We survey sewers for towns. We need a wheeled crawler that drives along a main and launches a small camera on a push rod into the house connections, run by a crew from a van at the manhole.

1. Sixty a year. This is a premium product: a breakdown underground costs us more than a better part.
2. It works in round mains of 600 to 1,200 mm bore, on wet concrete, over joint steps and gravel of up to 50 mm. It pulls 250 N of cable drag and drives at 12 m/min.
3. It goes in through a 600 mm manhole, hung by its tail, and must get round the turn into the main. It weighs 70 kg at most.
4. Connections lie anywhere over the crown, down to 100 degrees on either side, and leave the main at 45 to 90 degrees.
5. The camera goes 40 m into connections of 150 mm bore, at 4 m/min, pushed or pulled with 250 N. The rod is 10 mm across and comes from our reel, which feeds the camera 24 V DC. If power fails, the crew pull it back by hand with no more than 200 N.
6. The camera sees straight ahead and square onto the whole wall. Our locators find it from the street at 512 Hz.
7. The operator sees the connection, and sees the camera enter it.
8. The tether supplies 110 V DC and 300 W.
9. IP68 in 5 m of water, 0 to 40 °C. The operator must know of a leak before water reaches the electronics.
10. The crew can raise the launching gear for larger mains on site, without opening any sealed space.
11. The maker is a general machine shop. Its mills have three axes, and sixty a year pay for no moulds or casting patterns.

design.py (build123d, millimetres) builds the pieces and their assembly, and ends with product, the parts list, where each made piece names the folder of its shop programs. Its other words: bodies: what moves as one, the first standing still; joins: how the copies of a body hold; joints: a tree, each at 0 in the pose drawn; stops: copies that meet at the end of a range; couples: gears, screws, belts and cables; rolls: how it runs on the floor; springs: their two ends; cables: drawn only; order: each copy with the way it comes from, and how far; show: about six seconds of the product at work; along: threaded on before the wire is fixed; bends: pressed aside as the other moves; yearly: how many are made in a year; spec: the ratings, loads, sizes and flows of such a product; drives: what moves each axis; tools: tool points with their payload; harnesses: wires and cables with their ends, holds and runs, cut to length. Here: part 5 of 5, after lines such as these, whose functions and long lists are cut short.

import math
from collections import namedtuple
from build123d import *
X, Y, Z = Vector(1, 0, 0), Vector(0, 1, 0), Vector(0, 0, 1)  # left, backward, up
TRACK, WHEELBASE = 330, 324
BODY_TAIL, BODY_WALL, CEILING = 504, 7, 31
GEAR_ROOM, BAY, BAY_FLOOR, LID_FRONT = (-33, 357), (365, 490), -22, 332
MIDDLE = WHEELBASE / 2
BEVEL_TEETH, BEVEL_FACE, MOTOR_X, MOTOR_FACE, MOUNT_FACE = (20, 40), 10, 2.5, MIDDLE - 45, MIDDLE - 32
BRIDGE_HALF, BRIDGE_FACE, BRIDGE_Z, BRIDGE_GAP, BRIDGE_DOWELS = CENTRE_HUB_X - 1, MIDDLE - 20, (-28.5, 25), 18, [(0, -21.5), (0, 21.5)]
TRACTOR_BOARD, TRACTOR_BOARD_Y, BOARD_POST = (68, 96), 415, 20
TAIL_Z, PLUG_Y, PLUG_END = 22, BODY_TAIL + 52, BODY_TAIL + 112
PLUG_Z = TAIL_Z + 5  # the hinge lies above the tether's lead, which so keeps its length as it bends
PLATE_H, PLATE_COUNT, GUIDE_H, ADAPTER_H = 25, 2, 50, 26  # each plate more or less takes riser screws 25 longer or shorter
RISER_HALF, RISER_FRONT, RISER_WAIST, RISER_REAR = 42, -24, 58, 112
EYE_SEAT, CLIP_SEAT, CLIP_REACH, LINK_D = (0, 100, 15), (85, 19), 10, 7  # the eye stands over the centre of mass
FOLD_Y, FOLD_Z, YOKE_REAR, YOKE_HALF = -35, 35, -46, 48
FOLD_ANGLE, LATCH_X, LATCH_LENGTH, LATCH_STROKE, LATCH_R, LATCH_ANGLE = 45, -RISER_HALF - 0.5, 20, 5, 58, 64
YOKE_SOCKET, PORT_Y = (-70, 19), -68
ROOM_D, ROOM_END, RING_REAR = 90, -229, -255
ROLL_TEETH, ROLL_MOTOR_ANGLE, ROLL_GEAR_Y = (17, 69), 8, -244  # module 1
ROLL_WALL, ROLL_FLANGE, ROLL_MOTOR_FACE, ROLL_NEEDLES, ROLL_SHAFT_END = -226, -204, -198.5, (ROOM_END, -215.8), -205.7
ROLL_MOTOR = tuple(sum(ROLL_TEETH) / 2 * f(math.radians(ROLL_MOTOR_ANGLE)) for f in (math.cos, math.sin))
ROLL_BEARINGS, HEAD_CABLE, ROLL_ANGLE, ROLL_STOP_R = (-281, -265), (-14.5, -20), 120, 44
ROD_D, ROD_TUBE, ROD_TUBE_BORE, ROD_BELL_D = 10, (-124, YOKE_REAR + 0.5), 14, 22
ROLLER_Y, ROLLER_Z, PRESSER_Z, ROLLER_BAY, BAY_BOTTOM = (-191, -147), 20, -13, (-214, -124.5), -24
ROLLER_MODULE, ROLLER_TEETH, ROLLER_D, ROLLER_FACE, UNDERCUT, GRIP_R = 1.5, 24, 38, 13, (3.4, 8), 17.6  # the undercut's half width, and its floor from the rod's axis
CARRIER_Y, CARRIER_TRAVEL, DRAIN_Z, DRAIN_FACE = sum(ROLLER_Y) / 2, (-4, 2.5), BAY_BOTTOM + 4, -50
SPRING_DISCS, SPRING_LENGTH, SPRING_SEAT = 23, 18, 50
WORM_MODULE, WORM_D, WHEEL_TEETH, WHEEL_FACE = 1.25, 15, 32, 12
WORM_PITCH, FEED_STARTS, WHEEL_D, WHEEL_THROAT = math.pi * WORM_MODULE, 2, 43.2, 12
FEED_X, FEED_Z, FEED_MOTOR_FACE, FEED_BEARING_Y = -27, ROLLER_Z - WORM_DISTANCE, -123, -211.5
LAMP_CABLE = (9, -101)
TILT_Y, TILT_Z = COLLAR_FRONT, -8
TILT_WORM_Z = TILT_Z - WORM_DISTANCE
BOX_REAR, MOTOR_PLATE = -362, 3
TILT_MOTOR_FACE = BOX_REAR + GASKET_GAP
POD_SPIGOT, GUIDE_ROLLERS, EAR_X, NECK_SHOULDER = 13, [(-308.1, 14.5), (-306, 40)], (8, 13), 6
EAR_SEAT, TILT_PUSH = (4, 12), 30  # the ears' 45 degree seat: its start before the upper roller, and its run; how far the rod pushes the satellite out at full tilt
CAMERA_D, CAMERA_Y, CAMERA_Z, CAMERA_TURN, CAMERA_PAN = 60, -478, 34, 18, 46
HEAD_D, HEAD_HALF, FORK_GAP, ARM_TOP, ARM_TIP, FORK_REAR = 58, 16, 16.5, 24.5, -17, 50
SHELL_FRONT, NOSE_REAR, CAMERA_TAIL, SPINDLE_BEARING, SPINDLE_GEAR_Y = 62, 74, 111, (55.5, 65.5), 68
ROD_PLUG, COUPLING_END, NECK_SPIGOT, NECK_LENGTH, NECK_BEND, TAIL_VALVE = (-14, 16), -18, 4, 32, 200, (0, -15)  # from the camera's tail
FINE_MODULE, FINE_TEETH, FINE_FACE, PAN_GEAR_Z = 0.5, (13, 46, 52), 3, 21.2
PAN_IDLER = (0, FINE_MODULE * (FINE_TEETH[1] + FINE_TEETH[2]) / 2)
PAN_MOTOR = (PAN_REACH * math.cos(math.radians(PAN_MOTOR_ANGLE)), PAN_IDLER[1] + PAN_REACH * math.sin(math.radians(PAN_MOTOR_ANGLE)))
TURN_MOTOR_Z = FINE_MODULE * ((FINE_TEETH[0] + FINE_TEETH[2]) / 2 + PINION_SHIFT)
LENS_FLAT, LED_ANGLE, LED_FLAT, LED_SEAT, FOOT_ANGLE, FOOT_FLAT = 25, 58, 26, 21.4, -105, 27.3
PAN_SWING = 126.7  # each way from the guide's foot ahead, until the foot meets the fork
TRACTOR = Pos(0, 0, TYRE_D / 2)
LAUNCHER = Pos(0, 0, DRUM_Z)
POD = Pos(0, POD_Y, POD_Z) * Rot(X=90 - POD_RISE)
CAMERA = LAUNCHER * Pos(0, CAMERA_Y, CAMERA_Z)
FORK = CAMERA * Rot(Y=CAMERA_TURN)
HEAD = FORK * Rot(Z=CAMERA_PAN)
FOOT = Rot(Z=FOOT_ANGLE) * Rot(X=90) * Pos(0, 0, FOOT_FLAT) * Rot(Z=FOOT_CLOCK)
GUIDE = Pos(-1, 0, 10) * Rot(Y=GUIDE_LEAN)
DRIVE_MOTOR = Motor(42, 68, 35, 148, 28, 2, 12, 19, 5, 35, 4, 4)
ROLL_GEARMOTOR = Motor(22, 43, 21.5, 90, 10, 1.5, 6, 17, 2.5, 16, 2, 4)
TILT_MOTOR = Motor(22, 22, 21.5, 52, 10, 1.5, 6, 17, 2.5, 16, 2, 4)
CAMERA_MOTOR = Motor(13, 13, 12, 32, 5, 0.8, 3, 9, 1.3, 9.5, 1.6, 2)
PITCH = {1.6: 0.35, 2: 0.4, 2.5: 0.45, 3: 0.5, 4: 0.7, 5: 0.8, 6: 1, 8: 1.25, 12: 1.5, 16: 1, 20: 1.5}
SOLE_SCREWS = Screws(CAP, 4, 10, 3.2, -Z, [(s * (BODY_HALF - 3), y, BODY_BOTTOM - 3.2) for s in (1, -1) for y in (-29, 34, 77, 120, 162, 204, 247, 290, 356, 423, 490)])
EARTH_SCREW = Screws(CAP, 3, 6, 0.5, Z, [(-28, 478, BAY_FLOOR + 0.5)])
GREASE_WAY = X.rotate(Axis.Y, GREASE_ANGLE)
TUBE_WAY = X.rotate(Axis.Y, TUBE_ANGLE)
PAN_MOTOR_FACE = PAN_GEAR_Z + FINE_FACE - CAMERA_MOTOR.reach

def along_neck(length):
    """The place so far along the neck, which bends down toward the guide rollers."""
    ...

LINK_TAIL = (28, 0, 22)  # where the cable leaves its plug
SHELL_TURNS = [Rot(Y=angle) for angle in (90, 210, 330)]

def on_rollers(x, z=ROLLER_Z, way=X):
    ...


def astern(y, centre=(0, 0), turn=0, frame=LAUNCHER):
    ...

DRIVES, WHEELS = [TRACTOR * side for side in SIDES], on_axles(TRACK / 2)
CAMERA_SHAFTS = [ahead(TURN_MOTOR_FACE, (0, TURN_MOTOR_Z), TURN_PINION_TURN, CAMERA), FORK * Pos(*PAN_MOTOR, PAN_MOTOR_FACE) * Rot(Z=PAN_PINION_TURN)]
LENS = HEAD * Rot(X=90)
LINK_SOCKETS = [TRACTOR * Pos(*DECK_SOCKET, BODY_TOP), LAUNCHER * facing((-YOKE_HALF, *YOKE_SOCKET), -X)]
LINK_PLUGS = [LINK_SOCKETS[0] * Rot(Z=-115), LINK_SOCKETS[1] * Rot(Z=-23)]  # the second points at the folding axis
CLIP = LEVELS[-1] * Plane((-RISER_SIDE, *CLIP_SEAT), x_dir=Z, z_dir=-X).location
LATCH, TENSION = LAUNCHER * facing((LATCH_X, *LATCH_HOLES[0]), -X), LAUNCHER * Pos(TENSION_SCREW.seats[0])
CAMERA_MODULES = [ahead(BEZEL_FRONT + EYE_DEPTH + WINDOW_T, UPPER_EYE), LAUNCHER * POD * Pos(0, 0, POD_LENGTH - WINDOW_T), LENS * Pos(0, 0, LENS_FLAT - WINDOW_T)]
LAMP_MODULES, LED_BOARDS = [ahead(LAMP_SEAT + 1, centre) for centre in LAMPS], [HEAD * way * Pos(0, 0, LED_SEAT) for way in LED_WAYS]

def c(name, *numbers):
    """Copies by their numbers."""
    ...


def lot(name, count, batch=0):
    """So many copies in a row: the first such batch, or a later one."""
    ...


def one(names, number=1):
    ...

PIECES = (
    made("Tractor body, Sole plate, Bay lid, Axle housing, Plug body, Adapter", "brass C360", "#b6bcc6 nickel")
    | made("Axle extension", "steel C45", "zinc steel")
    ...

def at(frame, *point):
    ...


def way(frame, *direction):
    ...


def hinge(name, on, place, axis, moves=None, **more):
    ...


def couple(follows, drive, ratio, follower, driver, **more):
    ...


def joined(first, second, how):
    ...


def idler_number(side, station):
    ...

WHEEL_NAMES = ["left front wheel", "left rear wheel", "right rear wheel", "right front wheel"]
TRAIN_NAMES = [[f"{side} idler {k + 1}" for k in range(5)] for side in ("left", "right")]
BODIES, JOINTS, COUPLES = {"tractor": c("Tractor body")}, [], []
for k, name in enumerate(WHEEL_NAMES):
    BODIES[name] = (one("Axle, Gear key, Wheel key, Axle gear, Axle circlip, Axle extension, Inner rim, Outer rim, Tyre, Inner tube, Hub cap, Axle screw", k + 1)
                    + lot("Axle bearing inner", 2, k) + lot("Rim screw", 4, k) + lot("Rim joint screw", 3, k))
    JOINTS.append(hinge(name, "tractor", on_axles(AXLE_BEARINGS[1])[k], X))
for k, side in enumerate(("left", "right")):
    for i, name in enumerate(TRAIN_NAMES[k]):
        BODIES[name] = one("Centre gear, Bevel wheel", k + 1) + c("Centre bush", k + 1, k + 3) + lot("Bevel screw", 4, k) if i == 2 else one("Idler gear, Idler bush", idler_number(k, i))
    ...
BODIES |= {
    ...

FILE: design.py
    "roll head": (one("Roll sleeve, Slip ring rotor, Roll gear, Roll key, Roll circlip, Collar, Tilt gear case, Grease screw, Tilt gasket, Tilt motor plate, Housing gasket, Tilt motor, Worm bush, "
                      "Thrust washer, Tilt housing, Fill plug, Camera pod, Pod O-ring, Pod window, Roll stop pin") + c("Camera module", 2) + lot("Roll bearing inner", 2) + lot("Collar screw", 6) + lot("Tie screw", 4)
                  + lot("Collar O-ring", 2) + lot("Tilt housing screw", 2) + lot("Tilt plate screw", 2) + lot("Tilt motor screw", 4) + lot("Pod screw", 2) + lot("Long bush", 2) + lot("Shaft seal", 2) + lot("Guide roller pin", 2) + c("Plug screw", 5)),
    "lower guide roller": c("Guide roller", 1),
    "upper guide roller": c("Guide roller", 2),
    "tilt worm": one("Tilt worm, Tilt motor shaft"),
    "funnel": one("Funnel, Tilt worm wheel, Tilt shaft, Tilt key, Left cheek, Right cheek") + lot("Pivot screw", 2) + lot("Lug screw", 2) + lot("Funnel screw", 4) + lot("Extension screw", 2) + lot("Plug screw", 4),
    "satellite": (one("Camera shell, Rod coupling, Rod plug, Rod neck, Camera fill valve, Camera nose, Shell O-ring, Spindle seal, Spindle bearing outer, Camera motor plate, Camera motor, Capsule slip ring stator, Camera board")
                  + one("Bearing retainer, Retainer O-ring") + lot("Retainer screw", 6) + lot("Pinion bush", 2) + lot("Plate dowel", 2)
                  + lot("Shell screw", 3) + lot("Rotation motor screw", 2) + lot("Camera board spacer", 3) + lot("Camera board screw", 3)),
    "rotation pinion": one("Camera motor shaft, Camera pinion"),
    "camera fork": (one("Camera fork, Spindle gear, Spindle circlip, Spindle bearing inner, Spindle tolerance ring, Index magnet, Capsule slip ring rotor, Pan idler pin") + c("Camera motor", 2) + lot("Pan motor screw", 2)
                    + lot("Arm cover", 2) + lot("Arm O-ring", 2) + lot("Pinion bush", 2, 1) + lot("Cover screw", 12) + lot("Tip lens", 2) + lot("Pan bearing outer", 2)),
    "pan pinion": one("Camera motor shaft, Camera pinion", 2),
    "pan idler": c("Pan idler"),
    "camera head": (one("Camera head, Pan gear, Pan trunnion, Cable trunnion, Tolerance ring, Head lid, Head lid O-ring, Lens ring, Guide foot, Guide rod, Guide ball") + c("Camera module", 3) + c("Lens window", 2) + lot("LED board", 2)
                    + lot("Pan bearing inner", 2) + lot("Trunnion O-ring", 2) + lot("Head lid screw", 6) + lot("Lens screw", 2) + lot("LED cover", 2) + lot("Foot screw", 2))}
PAN_AXIS, ROD_LENGTH, FED_OUT = way(FORK, 0, 0, 1), 40000, {"rod feed": 60}
PAN_RANGE = [side * PAN_SWING - CAMERA_PAN - FOOT_ANGLE for side in (-1, 1)]
JOINTS += [
    hinge("tether plug", "tractor", TRACTOR * Pos(0, PLUG_Y, PLUG_Z), X, range=[0, 72]),  # the tether lifts it in a manhole, until it meets the clevis
    hinge("fold", "tractor", LAUNCHER * Pos(0, FOLD_Y, FOLD_Z), -X, "launcher", range=[0, FOLD_ANGLE], after={"fold latch": LATCH_STROKE}, holds_by=one("Fold latch pin, Guide plate")),
    {"name": "fold latch", "type": "slide", "on": "launcher", "moves": "fold latch", "at": at(LATCH), "axis": [-1, 0, 0], "range": [0, LATCH_STROKE], "holds_by": one("Fold latch, Fold latch pin")},
    hinge("funnel roll", "launcher", astern(ROLL_BEARINGS[1]), Y, "roll head", range=[-ROLL_ANGLE, ROLL_ANGLE]),
    hinge("roll pinion", "launcher", astern(ROLL_MOTOR_FACE, ROLL_MOTOR), Y),
    hinge("funnel tilt", "roll head", LAUNCHER * Pos(0, TILT_Y, TILT_Z), -X, "funnel", range=[0, 45], after={"rod feed": TILT_PUSH}),
    hinge("tilt worm", "roll head", astern(TILT_Y, (0, TILT_WORM_Z)), Y),
    {"name": "rod feed", "type": "slide", "on": "funnel", "moves": "satellite", "at": at(CAMERA, 0, SHELL_FRONT), "axis": [0, -1, 0], "range": [0, ROD_LENGTH], "comes_out": True},
    *[hinge(f"{end} feed roller", "launcher", place, X) for end, place in zip(("front", "rear"), on_rollers(0))],
    hinge("feed worm", "launcher", astern(FEED_MOTOR_FACE, (FEED_X, FEED_Z)), Y),
    # At 0 the carrier bears on a new rod; it rises as rod and teeth wear
    {"name": "carrier", "type": "slide", "on": "launcher", "moves": "carrier", "at": at(LAUNCHER, 0, CARRIER_Y, PRESSER_Z), "axis": [0, 0, 1], "range": list(CARRIER_TRAVEL), "after": {"tension screw": 900}},
    {"name": "tension screw", "type": "screw", "on": "carrier", "moves": "tension screw", "at": at(TENSION), "axis": [0, 0, 1], "pitch": PITCH[6], "range": [-360, 16 * 360], "comes_out": True},
    *[hinge(f"{side} guide roller", "roll head", LAUNCHER * Pos(0, *centre), X) for side, centre in zip(("lower", "upper"), GUIDE_ROLLERS)],
    *[hinge(f"{end} pressure roller", "carrier", place, X) for end, place in zip(("front", "rear"), on_rollers(0, PRESSER_Z))],
    hinge("camera rotation", "satellite", astern(SHELL_FRONT, frame=CAMERA), Y, "camera fork", after=FED_OUT),
    hinge("rotation pinion", "satellite", CAMERA_SHAFTS[0], Y),
    hinge("camera pan", "camera fork", FORK, PAN_AXIS, "camera head", after=FED_OUT, range=PAN_RANGE),
    hinge("pan idler", "camera fork", FORK * Pos(*PAN_IDLER, PAN_GEAR_Z), PAN_AXIS),
    hinge("pan pinion", "camera fork", CAMERA_SHAFTS[1], PAN_AXIS)]
COUPLES += [
    couple("roll pinion", "funnel roll", -ROLL_TEETH[1] / ROLL_TEETH[0], "Roll pinion-1", "Roll gear-1"),
    couple("tilt worm", "funnel tilt", WHEEL_TEETH, "Tilt worm-1", "Tilt worm wheel-1"),
    {"follows": "front feed roller", "drive": "rod feed", "ratio": -math.degrees(1 / GRIP_R), "cable": True},  # the rollers grip the rod, which pushes as well as pulls
    couple("feed worm", "front feed roller", -WHEEL_TEETH / FEED_STARTS, "Feed worm-1", "Feed worm wheel-1", starts=FEED_STARTS),
    couple("rear feed roller", "feed worm", -FEED_STARTS / WHEEL_TEETH, "Feed worm wheel-2", "Feed worm-1", starts=FEED_STARTS),
    couple("rotation pinion", "camera rotation", -FINE_TEETH[2] / FINE_TEETH[0], "Camera pinion-1", "Spindle gear-1"),
    couple("pan idler", "camera pan", -FINE_TEETH[2] / FINE_TEETH[1], "Pan idler-1", "Pan gear-1"),
    couple("pan pinion", "pan idler", -FINE_TEETH[1] / FINE_TEETH[0], "Camera pinion-2", "Pan idler-1")]
JOINS = (  # on shafts, rings and tubes, the glue is a retaining compound
    joined(lot("Riser dowel", 2), c("Tractor body"), "press") + joined(lot("Idler bush", 8) + lot("Centre bush", 4), lot("Idler gear", 8) + c("Centre gear", 1, 2, 1, 2), "press")
    + joined(lot("Axle bearing inner", 8), c("Axle", 1, 1, 2, 2, 3, 3, 4, 4), "press") + joined(lot("Axle bearing outer", 8), c("Axle housing", 1, 1, 2, 2, 3, 3, 4, 4), "glue")
    + joined(lot("Axle seal", 4), lot("Axle housing", 4), "press") + joined(lot("Pinion bearing inner", 2), lot("Bevel pinion", 2), "press") + joined(lot("Idler pin", 8), c("Tractor body"), "glue")
    + joined(lot("Needle bearing", 2) + lot("Bridge dowel", 4), c("Bevel bridge"), "press") + joined(lot("Needle bearing", 2, 1), c("Pinion carrier"), "press")
    + joined(lot("Riser dowel", 8)[2:], c("Height plate", 1, 1, 2, 2) + c("Guide plate", 1, 1), "press")
    + joined(lot("Fold bush", 2) + c("Cable nipple"), c("Folding yoke"), "press")
    + joined(lot("Roll bearing inner", 2), c("Roll sleeve"), "glue") + joined(lot("Roll bearing outer", 2) + c("Front roll seal"), c("Roll housing"), "press")
    + joined(lot("Feed shaft seal", 2) + lot("Feed bearing seal", 2) + lot("Feed bearing outer", 2, 1) + c("Rear roll seal"), c("Launcher housing"), "press")
    + joined(lot("Feed bearing inner", 2) + lot("Feed bearing outer", 2) + lot("Roller bearing outer", 4), lot("Roller shaft", 2) + lot("Shaft plug", 2) + 2 * lot("Pressure roller", 2), "press")
    + joined(lot("Long bush", 2) + lot("Shaft seal", 2) + c("Worm bush") + lot("Guide roller pin", 2), c("Tilt gear case"), "press") + joined(lot("Roller pin", 2), c("Roller carrier"), "press")
    + joined(one("Tilt worm, Drain tube"), one("Tilt motor shaft, Launcher housing"), "glue") + joined(one("Cable nipple, Roll stop pin"), one("Tube cap, Collar"), "press")
    + joined(c("Roll pinion"), c("Roll motor shaft"), "glue") + joined(one("Spindle seal, Rod neck"), one("Bearing retainer, Rod plug"), "press")
    + joined(lot("Pinion bush", 4), one("Camera motor plate, Camera nose, Camera fork, Arm cover"), "press") + joined(lot("Plate dowel", 2), c("Camera nose"), "press")
    + joined(one("Spindle bearing inner, Index magnet, Guide rod, Guide ball"), one("Camera fork, Camera fork, Guide foot, Guide rod"), "glue")
    + joined(one("Spindle tolerance ring, Tolerance ring") * 2, one("Camera fork, Pan trunnion, Spindle gear, Pan gear"), "press")
    + joined(c("Pan idler pin"), c("Camera fork"), "press") + joined(lot("Pan bearing inner", 2), one("Pan trunnion, Cable trunnion"), "glue") + joined(lot("Pan bearing outer", 2), c("Camera fork"), "glue")
    + joined(one("Slip ring rotor, Worm bearing inner, Rod tube, Capsule slip ring stator, Capsule slip ring rotor, Cable trunnion, Pan trunnion"),
             one("Roll sleeve, Feed worm, Launcher housing, Camera motor plate, Camera fork, Head lid, Camera head"), "glue")
    + joined(lot("Lamp glass", 3) + lot("Lamp module", 3) + one("Camera module, Lens window"), c("Lamp bezel"), "glue") + joined(["Camera module-2", "Pod window-1"], c("Camera pod"), "glue")
    + joined(lot("LED cover", 2) + lot("LED board", 2) + c("Camera module", 3), c("Camera head"), "glue") + joined(lot("Tip lens", 2), c("Camera fork"), "glue")
    + joined(c("Lens window", 2), c("Camera head"), "glue")  # bedded in sealant, under the lens ring
    + joined(one("Roll gasket, Yoke gasket"), c("Belly gasket"), "glue")  # sealant in the four corners where the gaskets meet
    + joined(c("Guard"), c("Guard strut"), "weld"))


def put(copies, direction=None, travel=60):
    return {"put": copies} | ({"from": list(direction), "travel": travel} if direction is not None else {})


def led(copies, *moves):
    return {"put": copies, "path": [list(move) for move in moves]}


def stacked(names, direction, travel=60, number=1):
    return [put([copy], direction, travel) for copy in one(names, number)]


def group(name, *steps):
    return {"group": name, "steps": list(steps)}


def rings(name, number=1):
    return one(f"{name} inner, {name} outer", number)


def from_both_sides(name, count=1):
    return [put(lot(name, count, k), X * s) for k, s in enumerate((1, -1))]


def tractor_order():
    steps, outward = [put(c("Tractor body"))], [X, X, -X, -X]
    for k, out in enumerate(outward):
        n, key_way = k + 1, way(WHEELS[k], 1, 0, 0)
        steps += [group(f"axle unit {n}", put(c("Axle", n)), put(rings("Axle bearing", 2 * n - 1), -out), put(rings("Axle bearing", 2 * n), out, 120),
                        group(f"axle housing {n}", put(c("Axle housing", n)), put(c("Axle seal", n), -out)), put([f"@axle housing {n}"], out, 140), put(c("Flange O-ring", n), -out), put(one("Gear key, Wheel key", n), key_way)),
                  put([f"@axle unit {n}"], out), put(lot("Flange screw", 6, k), out, 130), led(c("Axle gear", n), out * -17, Z * -80), led(c("Axle circlip", n), out * -6, Z * -80)]
    for k, out in enumerate((X, -X)):
        for i in (0, 1, 3, 4):
            name, n = TRAIN_NAMES[k][i], idler_number(k, i)
            steps += [group(name, put(c("Idler gear", n)), put(c("Idler bush", n), out), put(c("Idler pin", n), -out)), led(["@" + name], out * -14.5, Z * -80),
                      *stacked("Idler washer, Idler screw", out, number=n)]
    frame = [put(c("Bevel bridge"))]
    for k, inward in enumerate((Y, -Y)):
        n = k + 1
        frame += [put(c("Needle bearing", n) + lot("Bridge dowel", 2, k), -inward),
                  group(f"drive {n}", put(one("Drive motor, Drive motor shaft", n)), put(c("Motor mount", n), inward), put(lot("Drive motor screw", 4, k), inward),
                        group(f"pinion {n}", put(c("Bevel pinion", n)), put(rings("Pinion bearing", n), -inward)), put([f"@pinion {n}"], inward)),
                  put([f"@drive {n}"], -inward), put(lot("Bridge screw", 2, k), -inward, 180)]
    for k, out in enumerate((X, -X)):  # meshed at the bench, on a short mandrel that the centre shaft later pushes out
        frame += [group(TRAIN_NAMES[k][2], put(c("Centre gear", k + 1)), put(c("Centre bush", k + 1), out), put(c("Centre bush", k + 3), -out), put(c("Bevel wheel", k + 1), -out), put(lot("Bevel screw", 4, k), out)),
                  put(["@" + TRAIN_NAMES[k][2]], out)]
    steps += [group("bevel drive", *frame), put(["@bevel drive"], -Z, 80),  # the idlers turn as the centre gears rise between them
              put(c("Centre shaft"), X, 100), *from_both_sides("Centre O-ring"), *from_both_sides("Centre washer"), *from_both_sides("Centre screw"),
              *[put(one("Bonded seal ring, Bonded seal lip", n), Z) for n in range(1, 5)], put(lot("Mount screw", 4), Z)]
    return steps + [
        put(c("Link socket"), Z), put(c("Converter"), Z, 80), put(lot("Converter screw", 4), Z, 80), *stacked("Earth washer, Earth screw", Z, 80),
        *stacked("Tail gland, Plug clevis", Y), put(lot("Clevis screw", 4), Y, 80), put(c("Plug body"), Y), *from_both_sides("Plug pin"), put(c("Tether socket"), Y),
        put(lot("Board post", 4), Z, 80), put(c("Tractor board"), Z), put(lot("Tractor board screw", 4), Z), put(c("Fill valve"), Z), put(c("Relief valve"), -Y),
        *[put(copies, Z) for k, plate in enumerate(lot("Height plate", PLATE_COUNT) + one("Guide plate, Adapter")) for copies in (lot("Riser dowel", 2, k), [plate])],
        put(lot("Riser screw", 4), Z, 150), put(c("Lifting eye"), Z), put(c("Rinse nipple") + c("Plug screw", 6), X),
        *stacked("Sole gasket, Sole plate", -Z), put(lot("Sole screw", len(SOLE_SCREWS.seats)), -Z), *stacked("Lid gasket, Bay lid", Z), put(lot("Lid screw", 8), Z)]


def roll_head_order():
    pod_way = way(POD, 0, 0, 1)
    return [
        group("tilt drive", put(c("Tilt gear case")), *stacked("Worm bush, Tilt worm wheel", -Y), put(c("Tilt worm"), -Y) | {"lead": WORM_PITCH, "at": at(LAUNCHER, 0, TILT_Y, TILT_WORM_Z)},
              group("tilt shaft", put(c("Tilt shaft")), put(c("Tilt key"), Y)), put(["@tilt shaft"], X), *from_both_sides("Long bush"), *from_both_sides("Shaft seal"),
              put(lot("Guide roller", 2), Y), put(lot("Guide roller pin", 2), X), put(c("Plug screw", 5), -Z),
              put(c("Grease screw"), X), put(c("Tilt gasket"), -Y), group("tilt motor", put(one("Tilt motor, Tilt motor shaft")), put(c("Tilt motor plate"), Y), put(lot("Tilt motor screw", 4), Y), put(c("Thrust washer"), Y)),
              put(["@tilt motor"], -Y), put(lot("Tilt plate screw", 2), -Y, 80), *stacked("Housing gasket, Tilt housing", -Y, 70), put(lot("Tilt housing screw", 2), -Y, 90), put(c("Fill plug"), X),
              *stacked("Collar O-ring, Collar", Y), put(lot("Tie screw", 4), Y, 90), put(c("Collar O-ring", 2) + c("Roll stop pin"), Y)),
        put(["@tilt drive"], -Y), put(lot("Collar screw", 6), -Y, 220),
        *stacked("Pod O-ring, Camera pod", pod_way), *from_both_sides("Pod screw"), put(c("Camera module", 2), pod_way), put(c("Pod window"), pod_way),
        led(c("Left cheek"), X * 6.2, Y * -200), led(c("Right cheek"), X * -6.2, Y * -200),
        *from_both_sides("Pivot screw"), put(c("Funnel"), Z, 140),
        *from_both_sides("Lug screw"), *from_both_sides("Funnel screw", 2), *from_both_sides("Extension screw"), put(c("Plug screw", 1, 3), X), put(c("Plug screw", 2, 4), -X)]


def launcher_order():
    return [
        put(c("Launcher housing")), put(c("Rear roll seal"), -Y, 70), *[led(rings("Feed bearing", n), X * -20, Z * 60) for n in (3, 4)],
        led(lot("Feed bearing seal", 2), X * -12, Z * 60), led(lot("Feed shaft seal", 2), X * 12, Z * 60),
        group("pressure rollers", put(c("Roller carrier")),
              *[step for n in (1, 2) for step in (group(f"pressure roller {n}", put(c("Pressure roller", n)), put(rings("Roller bearing", n), X), put(rings("Roller bearing", n + 2), -X)), put([f"@pressure roller {n}"], Z))],
              put(lot("Roller pin", 2), X), put(c("Feed roller"), -Y), put(c("Feed roller", 2), Y)),
        put(["@pressure rollers"], Z, 90), put(lot("Feed worm wheel", 2), -Z, 90),
        *[step for n in (1, 2) for step in (group(f"roller shaft {n}", put(c("Roller shaft", n)), put(rings("Feed bearing", n), -X), *stacked("Shaft plug, Plug O-ring", -X, number=n)), put([f"@roller shaft {n}"], -X, 100))],
        put(c("Plug keeper"), -X), put(lot("Keeper screw", 2), -X), *stacked("Rod tube, Rod tube O-ring", Y),
        group("feed drive", put(c("Worm cradle")), put(rings("Worm bearing"), -Y), put(rings("Thrust bearing"), Y, 100), put(c("Feed worm"), Y, 100),
              put(rings("Thrust bearing", 2), Y), put(one("Feed motor, Feed motor shaft"), Y), led(c("Feed motor screw", 1, 4), Y * -14, X * 40), led(c("Feed motor screw", 2, 3), Y * -14, X * -40)),
        put(["@feed drive"], -Z), put(lot("Cradle screw", 3), -Z), put(c("Drain tube") + c("Relief valve", 2), -X),
        group("pinion carrier", put(c("Pinion carrier")), put(c("Needle bearing", 3), -Y), put(c("Needle bearing", 4), Y)), put(["@pinion carrier"], Y, 170),
        group("roll motor", put(one("Roll motor, Roll motor shaft")), put(c("Roll motor flange"), -Y), put(lot("Roll motor screw", 4), -Y)),
        put(["@roll motor"], Y, 170), put(lot("Roll drive screw", 4), -Y, 90), put(c("Roll pinion"), -Y, 90),
        group("side tube", put(c("Motor tube")), put(c("Tube O-ring"), -Y), put(c("Tube O-ring", 2), Y), *stacked("Tube screw seal, Tube screw", TUBE_WAY)), put(["@side tube"], Y, 190),
        group("roll bearing unit", put(c("Roll housing")), put(rings("Roll bearing"), -Y), put(rings("Roll bearing", 2), Y), *stacked("Front roll seal, Roll sleeve", -Y, 90),
              put(one("Slip ring stator, Slip ring rotor"), Y), put(lot("Slip ring screw", 3), Y), put(c("Roll key"), -Z), *stacked("Roll gear, Roll circlip", Y), put(c("Blanking screw"), GREASE_WAY)),
        put(c("Roll gasket"), -Y), put(["@roll bearing unit"], -Y, 80), put(c("Fill valve", 2), X),
        group("lamp unit", put(c("Lamp housing")), put(c("Saddle O-ring", 2) + c("Plug screw", 8), -Z), put(c("Saddle"), -Z), put(lot("Lamp screw", 3), -Z), put(c("Bezel gasket"), -Y, 90),
              group("bezel", put(c("Lamp bezel")), put(lot("Lamp glass", 3) + c("Lens window"), -Y), put(lot("Lamp module", 3) + c("Camera module"), Y)),
              put(["@bezel"], -Y, 100), put(lot("Bezel screw", 4), -Y, 100), put(c("Plug screw", 7), X), put(c("Plug screw", 9), -Y)),
        put(c("Saddle O-ring"), Z), put(["@lamp unit"], Z), put(lot("Saddle screw", 4), Z, 90), put(c("Skirt screw"), X), *stacked("Pressure spring, Tension screw", Z, 100),
        group("guard", put(c("Guard strut")), put(c("Guard"), X)), put(["@guard"], X), put(lot("Strut screw", 2), X),
        put(lot("Launcher board spacer", 3), -Z), put(c("Launcher board"), -Z), put(lot("Launcher board screw", 3), -Z), put(c("Yoke gasket"), Y, 110),
        group("yoke", put(c("Folding yoke")), *from_both_sides("Fold bush"), put(c("Link socket", 2), -X), put(c("Tube cap") + c("Blanking screw", 2, 3), X), led(c("Cable nipple"), X * -15, Y * -50)),
        put(["@yoke"], Y, 110), *stacked("Belly gasket, Belly shell", -Z), put(lot("Belly screw", 6), -Z),  # the end gaskets are still loose, and are drawn up last
        put(lot("Roll housing screw", 7), -Y), put(lot("Yoke screw", 3) + lot("Belly tail screw", 2), Y, 110), *roll_head_order()]


def satellite_order():
    up, lens, foot = Vector(PAN_AXIS), way(LENS, 0, 0, 1), way(HEAD * FOOT, 0, 0, 1)
    lamps = [put(c(name, k + 1), way(LED_BOARDS[k], 0, 0, 1)) for k in range(2) for name in ("LED board", "LED cover")]
    return [
        put(c("Camera fork")), put(c("Index magnet"), Y), put(c("Pan idler pin"), up),
        put(c("Pinion bush", 3), -up), put(one("Camera motor, Camera motor shaft", 2), -up), put(lot("Pan motor screw", 2), up), put(c("Camera pinion", 2), up),
        group("head", put(c("Camera head")), group("head lid", put(c("Head lid")), put(c("Head lid O-ring"), up)), put(["@head lid"], -up), put(lot("Head lid screw", 6), -up)), put(["@head"], -Y),
        # Each trunnion takes its bearing before its greased O-ring, so that the ring passes no edge but the fork's cone
        group("upper trunnion", put(c("Pan trunnion")), put(c("Tolerance ring"), up), put(c("Pan gear"), up), put(rings("Pan bearing"), -up), put(c("Trunnion O-ring"), -up)), put(["@upper trunnion"], up),
        group("lower trunnion", put(c("Cable trunnion")), put(rings("Pan bearing", 2), up), put(c("Trunnion O-ring", 2), up)), put(["@lower trunnion"], -up), put(c("Pan idler"), up),
        group("nose", put(c("Camera nose")), put(rings("Spindle bearing"), -Y), put(c("Retainer O-ring"), -Y), group("retainer", put(c("Bearing retainer")), put(c("Spindle seal"), -Y)),
              put(["@retainer"], -Y), put(lot("Retainer screw", 6), -Y), put(c("Pinion bush", 2) + lot("Plate dowel", 2), Y), put(c("Shell O-ring"), Y)),
        put(["@nose"], Y), *stacked("Spindle tolerance ring, Spindle gear, Spindle circlip", Y),
        group("rotation drive", put(c("Camera motor plate")), put(c("Pinion bush"), -Y), put(one("Camera motor, Camera motor shaft"), Y), put(lot("Rotation motor screw", 2), -Y), put(c("Camera pinion"), -Y)),
        put(["@rotation drive"], Y), put(one("Capsule slip ring stator, Capsule slip ring rotor"), Y),
        put(c("Camera module", 3), lens), put(c("Lens window", 2), lens), put(c("Lens ring"), lens), put(lot("Lens screw", 2), lens), *lamps,
        put(lot("Camera board spacer", 3), Y), put(c("Camera board"), Y), put(lot("Camera board screw", 3), Y),
        put(c("Arm O-ring"), up), group("gear cover", put(c("Arm cover")), put(c("Pinion bush", 4), -up)), put(["@gear cover"], up), put(lot("Cover screw", 6), up),
        *stacked("Arm O-ring, Arm cover", -up, number=2), put(lot("Cover screw", 6, 1), -up), put(lot("Tip lens", 2), -Y),
        group("shell", put(c("Camera shell")), put(one("Rod coupling, Camera fill valve"), Y)), put(["@shell"], Y), *[put(c("Shell screw", k + 1), way(turn, 0, 0, 1)) for k, turn in enumerate(SHELL_TURNS)],
        put(c("Guide foot"), foot), put(lot("Foot screw", 2), foot), *stacked("Guide rod, Guide ball", way(HEAD * FOOT * GUIDE, 0, 0, 1)), *stacked("Rod plug, Rod neck", Y)]


def wheel_order(k):
    n, out = k + 1, Vector(way(WHEELS[k], 0, 0, 1))
    return [group(WHEEL_NAMES[k], put(c("Axle extension", n)), put(c("Inner rim", n), out), put(one("Tyre, Inner tube", n), out, 100), put(c("Outer rim", n), out),
                  put(lot("Rim joint screw", 3, k) + lot("Rim screw", 4, k), out, 80)), put(["@" + WHEEL_NAMES[k]], out, 170), *stacked("Hub cap, Axle screw", out, 80, n)]


ORDER = [*tractor_order(), group("launcher", *launcher_order()), put(["@launcher"], -Y, 80), *from_both_sides("Fold pin"),
         put(c("Latch arm"), -X), put(lot("Latch arm screw", 2), -X), put(c("Fold latch") + c("Fold latch pin"), -X),
         put(c("Link plug"), Z), put(c("Link plug", 2), -X), *stacked("Cable clip, Clip screw", -X),
         *[step for k in range(4) for step in wheel_order(k)], group("satellite", *satellite_order()), put(["@satellite"], -Y, 160)]


# ======== Wiring. A plug's nets stand in the order of its pins.
def motor_nets(name):
    return f"{name}_M1 +5V {name}_M2 {name}_A GND {name}_B"


TETHER_SUPPLY, LED_NETS, FUSED = "+110V RETURN", "+12V LAMP", "LINK_24V"
TETHER_NETS = "BUS_A BUS_B VIDEO_P VIDEO_N GND"
LINK_NETS = ROD_NETS = "+24V GND BUS_A BUS_B VIDEO_P VIDEO_N"
LAMP_NETS, ROLL_RING_NETS, CAPSULE_NETS = "+12V LAMP +5V GND UPPER_VIDEO", motor_nets("TILT") + " POD_VIDEO POD_GND", motor_nets("PAN") + " VIDEO +12V LAMP"
COLOURS = {"110V": "brown", "RETURN": "blue", "24V": "red", "12V": "orange", "+5V": "pink", "GND": "black", "M1": "red", "M2": "blue", "_A": "yellow", "_B": "violet", "VIDEO": "white",
           "_P": "white", "_N": "green", "LAMP": "grey", "PE": "green-yellow"}


def plug(board, ref, **more):
    return {"board": board, "ref": ref, **more}


def terminal(on, by, frame, point, out, row=(1, 0, 0), pitch=1.3):
    return {"on": on, "by": by, "at": at(frame, *point), "out": way(frame, *out), "row": way(frame, *row), "pitch": pitch}


def bonded(on, frame, point, along=(0, 1, 0)):
    return {"by": "glue", "on": on, "at": at(frame, *point), "along": way(frame, *along)}


def fork(frame, point, along):
    return {"at": at(frame, *point), "along": way(frame, *along)}


def run(frame, *stations):
    return [at(frame, *station) if isinstance(station, tuple) else station for station in stations]


def wires(first, nets, second, others=None, fine=28, heavy=None, amps=0.2):
    """A wire for each of the second end's nets; supplies and motors take the heavy gauge."""
    rows = []
    for k, net in enumerate((others or nets).split()):
        power = net.endswith(("M1", "M2", "110V", "RETURN", "24V", "12V", "LAMP")) or (net == "GND" and "+5V" not in nets)
        colour = next(colour for ending, colour in COLOURS.items() if net.endswith(ending))
        rows.append([net, f"{first}.{nets.split().index(net) + 1}", f"{second}.{k + 1}", f"AWG{heavy if power and heavy else fine} PTFE {'600 V ' * (net in TETHER_SUPPLY.split())}{colour}", amps if power else 0.1])
    return rows


def cores(nets, amps):
    return [[net, str(k + 1), str(k + 1), next(colour for ending, colour in COLOURS.items() if net.endswith(ending)), amps if k < 2 else 0.1] for k, net in enumerate(nets.split())]


def on_drive(k, y, d, x):
    """Tape round a drive motor, where it is so thick."""
    beside = x - (MOTOR_X if k == 1 else -MOTOR_X)
    return bonded(f"Drive motor-{k}", TRACTOR, (x, y, math.sqrt((d / 2 + 2.2) ** 2 - beside ** 2)), (0, -1, 0)) | {"by": "tape", "after": "@drive 2"}


def lamp_plug(k):
    return plug(f"LED board-{k + 1}", "J1", out=way(LED_BOARDS[k], 0, 0, -1))

TETHER_CORES, POD_PLUG, DRIVE_LEADS = f"{TETHER_SUPPLY} {TETHER_NETS} PE", (0, 7, 21), MOTOR_FACE - DRIVE_MOTOR.length + 9
TRACTOR_PLUGGING, LAUNCHER_PLUGGING, CAMERA_PLUGGING = "Tractor board screw-1", "Launcher board screw-1", "Camera board screw-1"
HARNESSES = [
    {"name": "Tether lead", "after": "Tether socket-1",
     "ends": {"socket": terminal("Tether socket-1", "mould", TRACTOR, (0, PLUG_END - 30, TAIL_Z), (0, -1, 0)), "strip": {"by": "strip", **fork(TRACTOR, (0, BAY[1] - 4, TAIL_Z), (0, -1, 0))},
              "converter": terminal("Converter-1", "solder", TRACTOR, (-6, TRACTOR_BOARD_Y + 31, -13), (0, 1, 0), pitch=3), "board": plug("Tractor board-1", "J5", after=TRACTOR_PLUGGING, fitted_in_place=True),
              "earth": terminal("Earth screw-1", "ring M3", TRACTOR, EARTH_SCREW.seats[0], (1, 0, 0), (0, 0, 1))},  # the ring lies between the screw's head and its washer
     "holds": {"gland": {"by": "Tail gland-1", **fork(TRACTOR, (0, BODY_TAIL + 12, TAIL_Z), (0, -1, 0))}},
     "runs": [["socket", 71, "gland", 30, "strip"], {"via": run(TRACTOR, "strip", 70, (-3, 473, 12), (-6, 472, -5), "converter"), "cover": "sleeve"},
              run(TRACTOR, "strip", 45, (-9, 463, 22), "board"), run(TRACTOR, "strip", 115, (10, 474, 18), (24, 482, 0), (14, 482, -17), "earth")],
     "cables": [{"kind": "4x2x0.25 twisted pair flexible cable 300 V", "d": 5.2, "from": "socket", "to": "strip", "cores": cores(TETHER_CORES, 2.7)}],
     "wires": wires("strip", TETHER_CORES, "converter", TETHER_SUPPLY, 20, amps=2.7) + wires("strip", TETHER_CORES, "board", TETHER_NETS, 26) + [["PE", "strip.8", "earth.1", "AWG20 PTFE green-yellow"]]},
    {"name": "Supply", "after": TRACTOR_PLUGGING,
     "ends": {"converter": terminal("Converter-1", "lead", TRACTOR, (10, TRACTOR_BOARD_Y + 31, -13), (0, 1, 0), pitch=3), "board": plug("Tractor board-1", "J1")},
     "runs": [run(TRACTOR, "converter", 110, (14, 474, -8), (16, 480, 22), (14, 467, 35), "board")], "wires": wires("converter", "GND +24V", "board", fine=16, amps=12.5)},
    {"name": "Left drive", "after": "Bevel pinion-1",
     "ends": {"board": plug("Tractor board-1", "J2", keyed="by length", after=TRACTOR_PLUGGING, fitted_in_place=True), "motor": terminal("Drive motor-1", "lead", TRACTOR, (MOTOR_X, DRIVE_LEADS, 17), (0, 0.6, 1))},
     "holds": {f"t{k}": on_drive(*place) for k, place in enumerate([(2, 325, DRIVE_MOTOR.can, 6), (2, 240, DRIVE_MOTOR.d, 2), (1, 90, DRIVE_MOTOR.d, MOTOR_X), (1, 62, DRIVE_MOTOR.d, MOTOR_X)])}
     | {"bridge": bonded("Bevel bridge-1", TRACTOR, (MOTOR_X, MIDDLE, BRIDGE_Z[1] + 2.2), (0, -1, 0)) | {"after": "@drive 2"}},
     "runs": [run(TRACTOR, "board", 78, (13, 366, 33), "t0", 87, "t1", 80, "bridge", 74, "t2", 29, "t3", 90, (0, 10, 25), "motor")], "wires": wires("board", motor_nets("LEFT"), "motor", None, 26, 20, 3.8)},
    {"name": "Right drive", "after": TRACTOR_PLUGGING,
     "ends": {"board": plug("Tractor board-1", "J3", keyed="by length"), "motor": terminal("Drive motor-2", "lead", TRACTOR, (-MOTOR_X - 8.5, WHEELBASE - DRIVE_LEADS, 14.7), (-0.5, 0.3, 0.87), (0.87, 0, 0.5))},
     "runs": [run(TRACTOR, "board", 60, (-17, 363, 35), "motor")], "wires": wires("board", motor_nets("RIGHT"), "motor", None, 26, 20, 3.8)},
    {"name": "Deck socket", "after": TRACTOR_PLUGGING,
     "ends": {"board": plug("Tractor board-1", "J4", fitted_in_place=True), "socket": terminal("Link socket-1", "lead", LINK_SOCKETS[0], (0, 0, -8), (0, 0, -1), pitch=1.5)},
     "runs": [{"via": run(TRACTOR, "board", 125, (-1, 366, 33), (-6, 335, 24), (-8, 300, 21), "socket"), "cover": "twisted"}],
     "wires": wires("board", f"{FUSED}>{LINK_NETS}", "socket", None, 26, 20, 4.5)},
    {"name": "Link cable",
     "ends": {name: {"on": f"Link socket-{k + 1}", "drawn": f"Link plug-{k + 1}", "by": "M12 power 6", "at": at(LINK_PLUGS[k], *LINK_TAIL), "out": way(LINK_PLUGS[k], 1, 0, 0)}
              for k, name in enumerate(("tractor", "yoke"))},
     "holds": {"clip": {"by": "Cable clip-1", "at": at(CLIP, -CLIP_REACH, 0, LINK_D / 2 + 1), "along": [0, -1, 0]}},
     "runs": [["tractor", 225, "clip", 134, "yoke"]],
     "cables": [{"kind": "3x2x0.75 screened twisted pair flexible PUR cable", "d": LINK_D, "from": "tractor", "to": "yoke", "cores": cores(LINK_NETS, 4.5)}]},
    {"name": "Launcher supply", "after": "@yoke",
     "ends": {"socket": terminal("Link socket-2", "lead", LAUNCHER, (8 - YOKE_HALF, *YOKE_SOCKET), (1, 0, 0), (0, 1, 0), 1.6), "board": plug("Launcher board-1", "J1", fitted_in_place=True)},
     "runs": [{"via": run(LAUNCHER, "socket", 125, (-5, -80, 19), (15, -96, 6), (14, -107, -22), "board"), "cover": "twisted"}], "wires": wires("socket", LINK_NETS, "board", None, 26, 20, 4.5)},
    {"name": "Feed drive", "after": LAUNCHER_PLUGGING,
     "ends": {"motor": terminal("Feed motor-1", "lead", LAUNCHER, (FEED_X + 13, -55, FEED_Z - 7.5), (0.87, -0.4, -0.5), (0.5, 0, 0.87)), "board": plug("Launcher board-1", "J2")},
     "runs": [run(LAUNCHER, "motor", 85, (-4, -72, -20), (-4, -95, -16), (-3.5, -107, -27), "board")], "wires": wires("motor", motor_nets("FEED"), "board", None, 28, 22, 2.9)},
    {"name": "Roll drive", "after": "@yoke",
     "ends": {"motor": terminal("Roll motor-1", "lead", LAUNCHER, (ROLL_MOTOR[0], ROLL_MOTOR_FACE + ROLL_GEARMOTOR.length, ROLL_MOTOR[1]), (0, 1, 0), (0, 0, 1)),
              "board": plug("Launcher board-1", "J3", fitted_in_place=True)},
     "holds": {"wall": bonded("Launcher housing-1", LAUNCHER, (20.2, -100, -22), (0, -1, -1))},
     "runs": [{"via": run(LAUNCHER, "motor", 113, (43, -78, 6), (33, PORT_Y, 6), (20, PORT_Y, 6), (14, -76, -2), "wall"), "cover": "sleeve"},
              run(LAUNCHER, "wall", 76, (20, -113, -40), (16, -128, -46), (12, -146, -46), "board")],
     "wires": wires("motor", motor_nets("ROLL"), "board", amps=0.7)},
    {"name": "Slip ring", "after": LAUNCHER_PLUGGING,
     "ends": {"ring": terminal("Slip ring stator-1", "lead", LAUNCHER, (0, RING_REAR + 10, -41), (0, 1, 0)), "board": plug("Launcher board-1", "J4")},
     "runs": [run(LAUNCHER, "ring", 50, (0, -228, -45), (0, -212, -49), "board")], "wires": wires("ring", ROLL_RING_NETS, "board", amps=0.5)},
    {"name": "Lamp unit", "after": "Camera module-1",
     "ends": {"board": plug("Launcher board-1", "J5", after=LAUNCHER_PLUGGING, fitted_in_place=True),
              "camera": terminal("Camera module-1", "solder", CAMERA_MODULES[0], (0, 0, -16), (0, 0, -1))}
     | {f"lamp{k}": terminal(f"Lamp module-{k + 1}", "solder", place, (-6.8, 0, 0), (0, 0, -1), (0, 1, 0), 3.6) for k, place in enumerate(LAMP_MODULES)},
     "holds": {"split": fork(LAUNCHER, (*LAMP_CABLE, 79), (0, 0, 1)), "tube": bonded("Rod tube-1", LAUNCHER, (10.6, -103, 0), (0, 0, 1)) | {"by": "tape", "after": LAUNCHER_PLUGGING}},
     "runs": [run(LAUNCHER, "board", 100, (0, -147, -48), (4, -125, -47), (5, -108, -35), "tube", 82, (*LAMP_CABLE, 32), "split"), run(LAUNCHER, "split", 55, (7, -112, 98), "camera"),
              run(LAUNCHER, "split", 75, (22, -115, 99), "lamp0"), run(LAUNCHER, "split", 70, (24, -112, 86), "lamp1"), run(LAUNCHER, "split", 95, (-25, -108, 90), "lamp2")],
     "wires": (wires("board", LAMP_NETS, "camera", "+5V GND UPPER_VIDEO") + wires("lamp1", LED_NETS, "lamp0", fine=32, amps=0.15)
               + [wire for k in (1, 2) for wire in wires("board", LAMP_NETS, f"lamp{k}", LED_NETS, 32, amps=0.3)])},
    {"name": "Roll head", "after": "Collar screw-1",  # the rotor's leads stand out of the sleeve, and the head slides over them
     "ends": {"ring": terminal("Slip ring rotor-1", "lead", LAUNCHER, (HEAD_CABLE[0], -248.5, -26.3), (0.3, -0.5, 0.8), pitch=0.8),
              "plug": terminal("Tilt housing-1", "PicoBlade 8", LAUNCHER * POD, POD_PLUG, (0, 0, -1), pitch=1.25) | {"mates": "Pod.plug", "fitted_in_place": True}},
     "runs": [{"via": run(LAUNCHER, "ring", 200, (HEAD_CABLE[0], -260, HEAD_CABLE[1]), (HEAD_CABLE[0], BOX_REAR - 2, HEAD_CABLE[1]), (-2, -414, -20), "plug"), "cover": "sleeve"}],
     "wires": wires("ring", ROLL_RING_NETS, "plug", fine=30, amps=0.5)},
    {"name": "Pod", "after": "Collar screw-1",
     "ends": {"plug": terminal("Tilt housing-1", "PicoBlade 8", LAUNCHER * POD, POD_PLUG, (0, 0, 1), pitch=1.25) | {"mates": "Roll head.plug"},
              "motor": terminal("Tilt motor-1", "lead", LAUNCHER, (0, TILT_MOTOR_FACE - TILT_MOTOR.length, TILT_WORM_Z + 6), (0, -1, 0), pitch=1),
              "camera": terminal("Camera module-2", "solder", CAMERA_MODULES[1], (0, 0, -16), (0, 0, -1))},
     "runs": [run(LAUNCHER * POD, "plug", 66, (-3, 4, 36), (-3, -6, 34), (0, -4, 15), "motor"),
              run(LAUNCHER * POD, "plug", 80, (8, 5, 36), (8, -6, 30), (-3, -10, 39), (-10, 0, 42), (-2, 8, 42), "camera")],
     "wires": wires("plug", ROLL_RING_NETS, "motor", motor_nets("TILT"), 30, amps=0.5) + wires("plug", ROLL_RING_NETS, "camera", "+5V POD_GND POD_VIDEO", 30)},
    {"name": "Rod coupling", "after": CAMERA_PLUGGING,
     "ends": {"board": plug("Camera board-1", "J1"), "coupling": terminal("Rod coupling-1", "solder", CAMERA, (-7, CAMERA_TAIL + COUPLING_END + 4, 0), (-1, 0, 0), (0, 1, 0), 1)},
     "runs": [run(CAMERA, "board", 62, (-19, 99, -9), (-23, 100, 3), (-18, 98, 9), "coupling")], "wires": wires("board", ROD_NETS, "coupling", fine=30, amps=0.35)},
    {"name": "Rotation drive", "after": CAMERA_PLUGGING,
     "ends": {"board": plug("Camera board-1", "J2"), "motor": terminal("Camera motor-1", "lead", CAMERA, (6, 104, TURN_MOTOR_Z), (1, 0, -0.3), (0, 0, 1), 0.7)},
     "runs": [run(CAMERA, "board", 29, (16, 100, 13), "motor")], "wires": wires("board", motor_nets("TURN"), "motor", fine=32, amps=0.15)},
    {"name": "Capsule", "after": CAMERA_PLUGGING,
     "ends": {"board": plug("Camera board-1", "J3"), "ring": terminal("Capsule slip ring stator-1", "lead", CAMERA, (0, NOSE_REAR + 4, 1), (0, 1, 0), pitch=0.8)},
     "runs": [run(CAMERA, "board", 30, (3, 94, -7), "ring")], "wires": wires("board", CAPSULE_NETS, "ring", fine=32, amps=0.16)},
    {"name": "Camera head", "after": "Capsule slip ring rotor-1",
     "ends": {"ring": terminal("Capsule slip ring rotor-1", "lead", FORK, (0, 52, 0), (0, -1, 0), pitch=0.65),
              "motor": terminal("Camera motor-2", "solder", FORK, (*PAN_MOTOR, PAN_MOTOR_FACE - CAMERA_MOTOR.length), (0, 0, -1), (0, 1, 0), 0.7),
              "camera": terminal("Camera module-3", "solder", CAMERA_MODULES[2], (0, 0, -16), (0, 0, -1), pitch=0.8)} | {f"lamp{k}": lamp_plug(k) for k in range(2)},
     "holds": {"base": fork(FORK, (-6, 42, -12), (0, 0, -1)), "head": bonded("Camera head-1", HEAD, (0, 9, HEAD_HALF - 7.4), (0, 1, 0))},
     "runs": [run(FORK, "ring", 20, (-3, 45.5, -2), "base", 23, (0, 41, -22), "motor"),
              {"via": run(FORK, "base", 88, (-3, 32, -22.7), (0, 5, -22.9), (0, 0, -18), (0, 0, 2), "head"), "cover": "sleeve"},
              run(HEAD, "head", 66, (0, 14, -2), (9, 8, -9), (9, -3, -8), (4, 2, 0), "camera"),
              run(HEAD, "head", 72, (9, 12, 4), (14, 2, -6), (7, -12, -6), (5, -6, 5), "lamp0"), run(HEAD, "head", 72, (-9, 12, 4), (-14, 2, -6), (-7, -12, -6), (-5, -6, 5), "lamp1")],
     "wires": (wires("ring", CAPSULE_NETS, "motor", motor_nets("PAN"), 32, amps=0.15) + wires("ring", CAPSULE_NETS, "camera", "+5V GND VIDEO", 32)
               + [wire for k in range(2) for wire in wires("ring", CAPSULE_NETS, f"lamp{k}", LED_NETS, 32, amps=0.08)])}]

product = {
    "name": "Wheeled sewer pipe crawler robot with lateral launcher",
    "yearly": 60,
    "pieces": PIECES,
    "bodies": BODIES,
    "joins": JOINS,
    "joints": JOINTS,
    "couples": COUPLES,
    "stops": [{"joint": joint, "at": value, "between": pair} for joint, values, pair in [
        ("fold", [0], ["Folding yoke-1", f"Height plate-{PLATE_COUNT}"]), ("fold", [FOLD_ANGLE], one("Folding yoke, Adapter")), ("tether plug", [0], one("Plug body, Plug clevis")),
        ("carrier", CARRIER_TRAVEL[:1], one("Roller carrier, Launcher housing")), ("carrier", CARRIER_TRAVEL[1:], one("Roller carrier, Saddle")),
        ("funnel roll", [-ROLL_ANGLE, ROLL_ANGLE], one("Roll stop pin, Roll housing")), ("funnel tilt", [0], one("Left cheek, Collar")),
        ("rod feed", [0], one("Camera shell, Funnel")), ("camera pan", PAN_RANGE, one("Guide foot, Camera fork"))] for value in values],
    "bends": [["Rod neck-1", copy] for copy in one("Guide roller, Guide roller pin")],
    "springs": [{"copy": "Pressure spring-1", "from": ["launcher", at(LAUNCHER, 0, CARRIER_Y, SPRING_SEAT)], "to": ["tension screw", at(TENSION)]}],
    "rolls": {"along": [0, -1, 0], "wheels": [[name, f"Tyre-{k + 1}"] for k, name in enumerate(WHEEL_NAMES)]},
    # Roll and tilt carry the satellite only as far as the main's wall: 260 out in a 600 main it asks 2.9 and 4.2 N m of them, and 680 out in a 1,200 main 6.1 and 8.6.
    # The tilt also bends the rod, which pushes the satellite a little way out as the funnel rises; the worm then holds it.
    "drives": [{"joint": "left front wheel", "by": one("Drive motor, Drive motor shaft", 1), "rated": 20, "peak": 30, "speed": 110},
               {"joint": "right rear wheel", "by": one("Drive motor, Drive motor shaft", 2), "rated": 20, "peak": 30, "speed": 110},
               {"joint": "funnel roll", "by": one("Roll motor, Roll motor shaft"), "rated": 8.4, "peak": 12, "speed": 25},
               {"joint": "funnel tilt", "by": one("Tilt motor, Tilt motor shaft"), "rated": 10, "peak": 15, "speed": 10},
               {"joint": "rod feed", "by": one("Feed motor, Feed motor shaft"), "rated": 300, "peak": 400, "speed": 85},
               {"joint": "camera rotation", "by": one("Camera motor, Camera motor shaft", 1), "rated": 0.5, "peak": 1, "speed": 30},
               {"joint": "camera pan", "by": one("Camera motor, Camera motor shaft", 2), "rated": 1, "peak": 1.4, "speed": 30}],
    "tools": [{"on": "Lens window-2", "at": at(LENS, 0, 0, LENS_FLAT), "payload_kg": 0.1}],  # a camera carries no load: this allows for a longer guide
    # Rails: 110 V, 2.7 A from the tether to the converter; 24 V, 12.5 A from the converter to the tractor board, and 4.5 A of it by a 5 A fuse, deck socket and link cable to the launcher board;
    # 12 V, 0.45 A for the lamps from the launcher board; 24 V, 0.35 A through the push rod to the camera board, which makes its own 12 V; 5 V, 0.5 A on each board for logic, encoders and cameras.
    # Drive motors and feed: a DRV8245 each, which reports its current; harnesses Left drive, Right drive and Feed drive. When the rail rises, the drives brake by shorting their motors.
    # Roll, tilt, rotation and pan: a DRV8871 each; harnesses Roll drive, Slip ring with Roll head and Pod, Rotation drive, and Capsule with Camera head.
    # Each encoder shares its motor's plug; an AO3400 dims each group of lamps. Video leaves launcher and satellite as balanced pairs; these and the bus are twisted.
    # After power-up, roll, tilt and pan run slowly to their stops, and the rotation to its magnet; the feed's current tells when the satellite is home.
    # Each of the three hulls has a sensor for pressure and temperature on its board; tractor and satellite have an inclinometer, and the satellite a 512 Hz sonde with a tuned ferrite rod.
    # There are no brakes: a worm holds the tilt, the controller the feed, and gears with shorted motors the rest. Without power, about 170 N at the reel pull the rod back through the feed.
    # The stop button is at the operator's desk, where it cuts the supplies of tether and push rod.
    # The push rod comes from its reel over the tractor, through the feed rollers and the guide rollers; the three twisted pairs round its core, which no harness lists, bring the satellite its 24 V (0.5 mm2, 1 V lost), bus and video
    "cables": [{"d": ROD_D, "finish": "#d8d6c8 plastic", "through": [
        *[["satellite", at(CAMERA * along_neck(y)), way(along_neck(y), 0, 1, 0)] for y in (NECK_SPIGOT, NECK_LENGTH)], ["roll head", at(LAUNCHER, 0, -281, 19.5), [0, 1, -0.4]],
        ["launcher", at(LAUNCHER, 0, ROOM_END + 7, 2), [0, 1, -0.15]], ["front feed roller", at(LAUNCHER, 0, ROLLER_Y[0]), [0, 1, 0]], ["launcher", at(LAUNCHER, 0, YOKE_REAR - 24), [0, 1, 0]],
        ["tractor", at(LAUNCHER, 0, RISER_REAR), [0, 1, 0]], ["tractor", at(LAUNCHER, 0, BODY_TAIL, -40), [0, 1, -0.1]]]}],
    "harnesses": HARNESSES,
    "order": ORDER,
    "show": [{"move": {"roll": 300}, "seconds": 1.5}, {"light": True, "seconds": 0.3},
             {"move": {"funnel roll": 70, "camera pan": 40}, "seconds": 1.2}, {"move": {"funnel tilt": 42, "rod feed": TILT_PUSH}, "seconds": 1},
             {"move": {"rod feed": 260}, "seconds": 1.5}, {"move": {"camera rotation": 200, "camera pan": -46}, "seconds": 1.5}],
    "spec": {"grams": 60000, "volts": 110, "watts": 300, "ip": 68, "use": "vehicle, outdoor, wet", "celsius": [0, 40]},
}
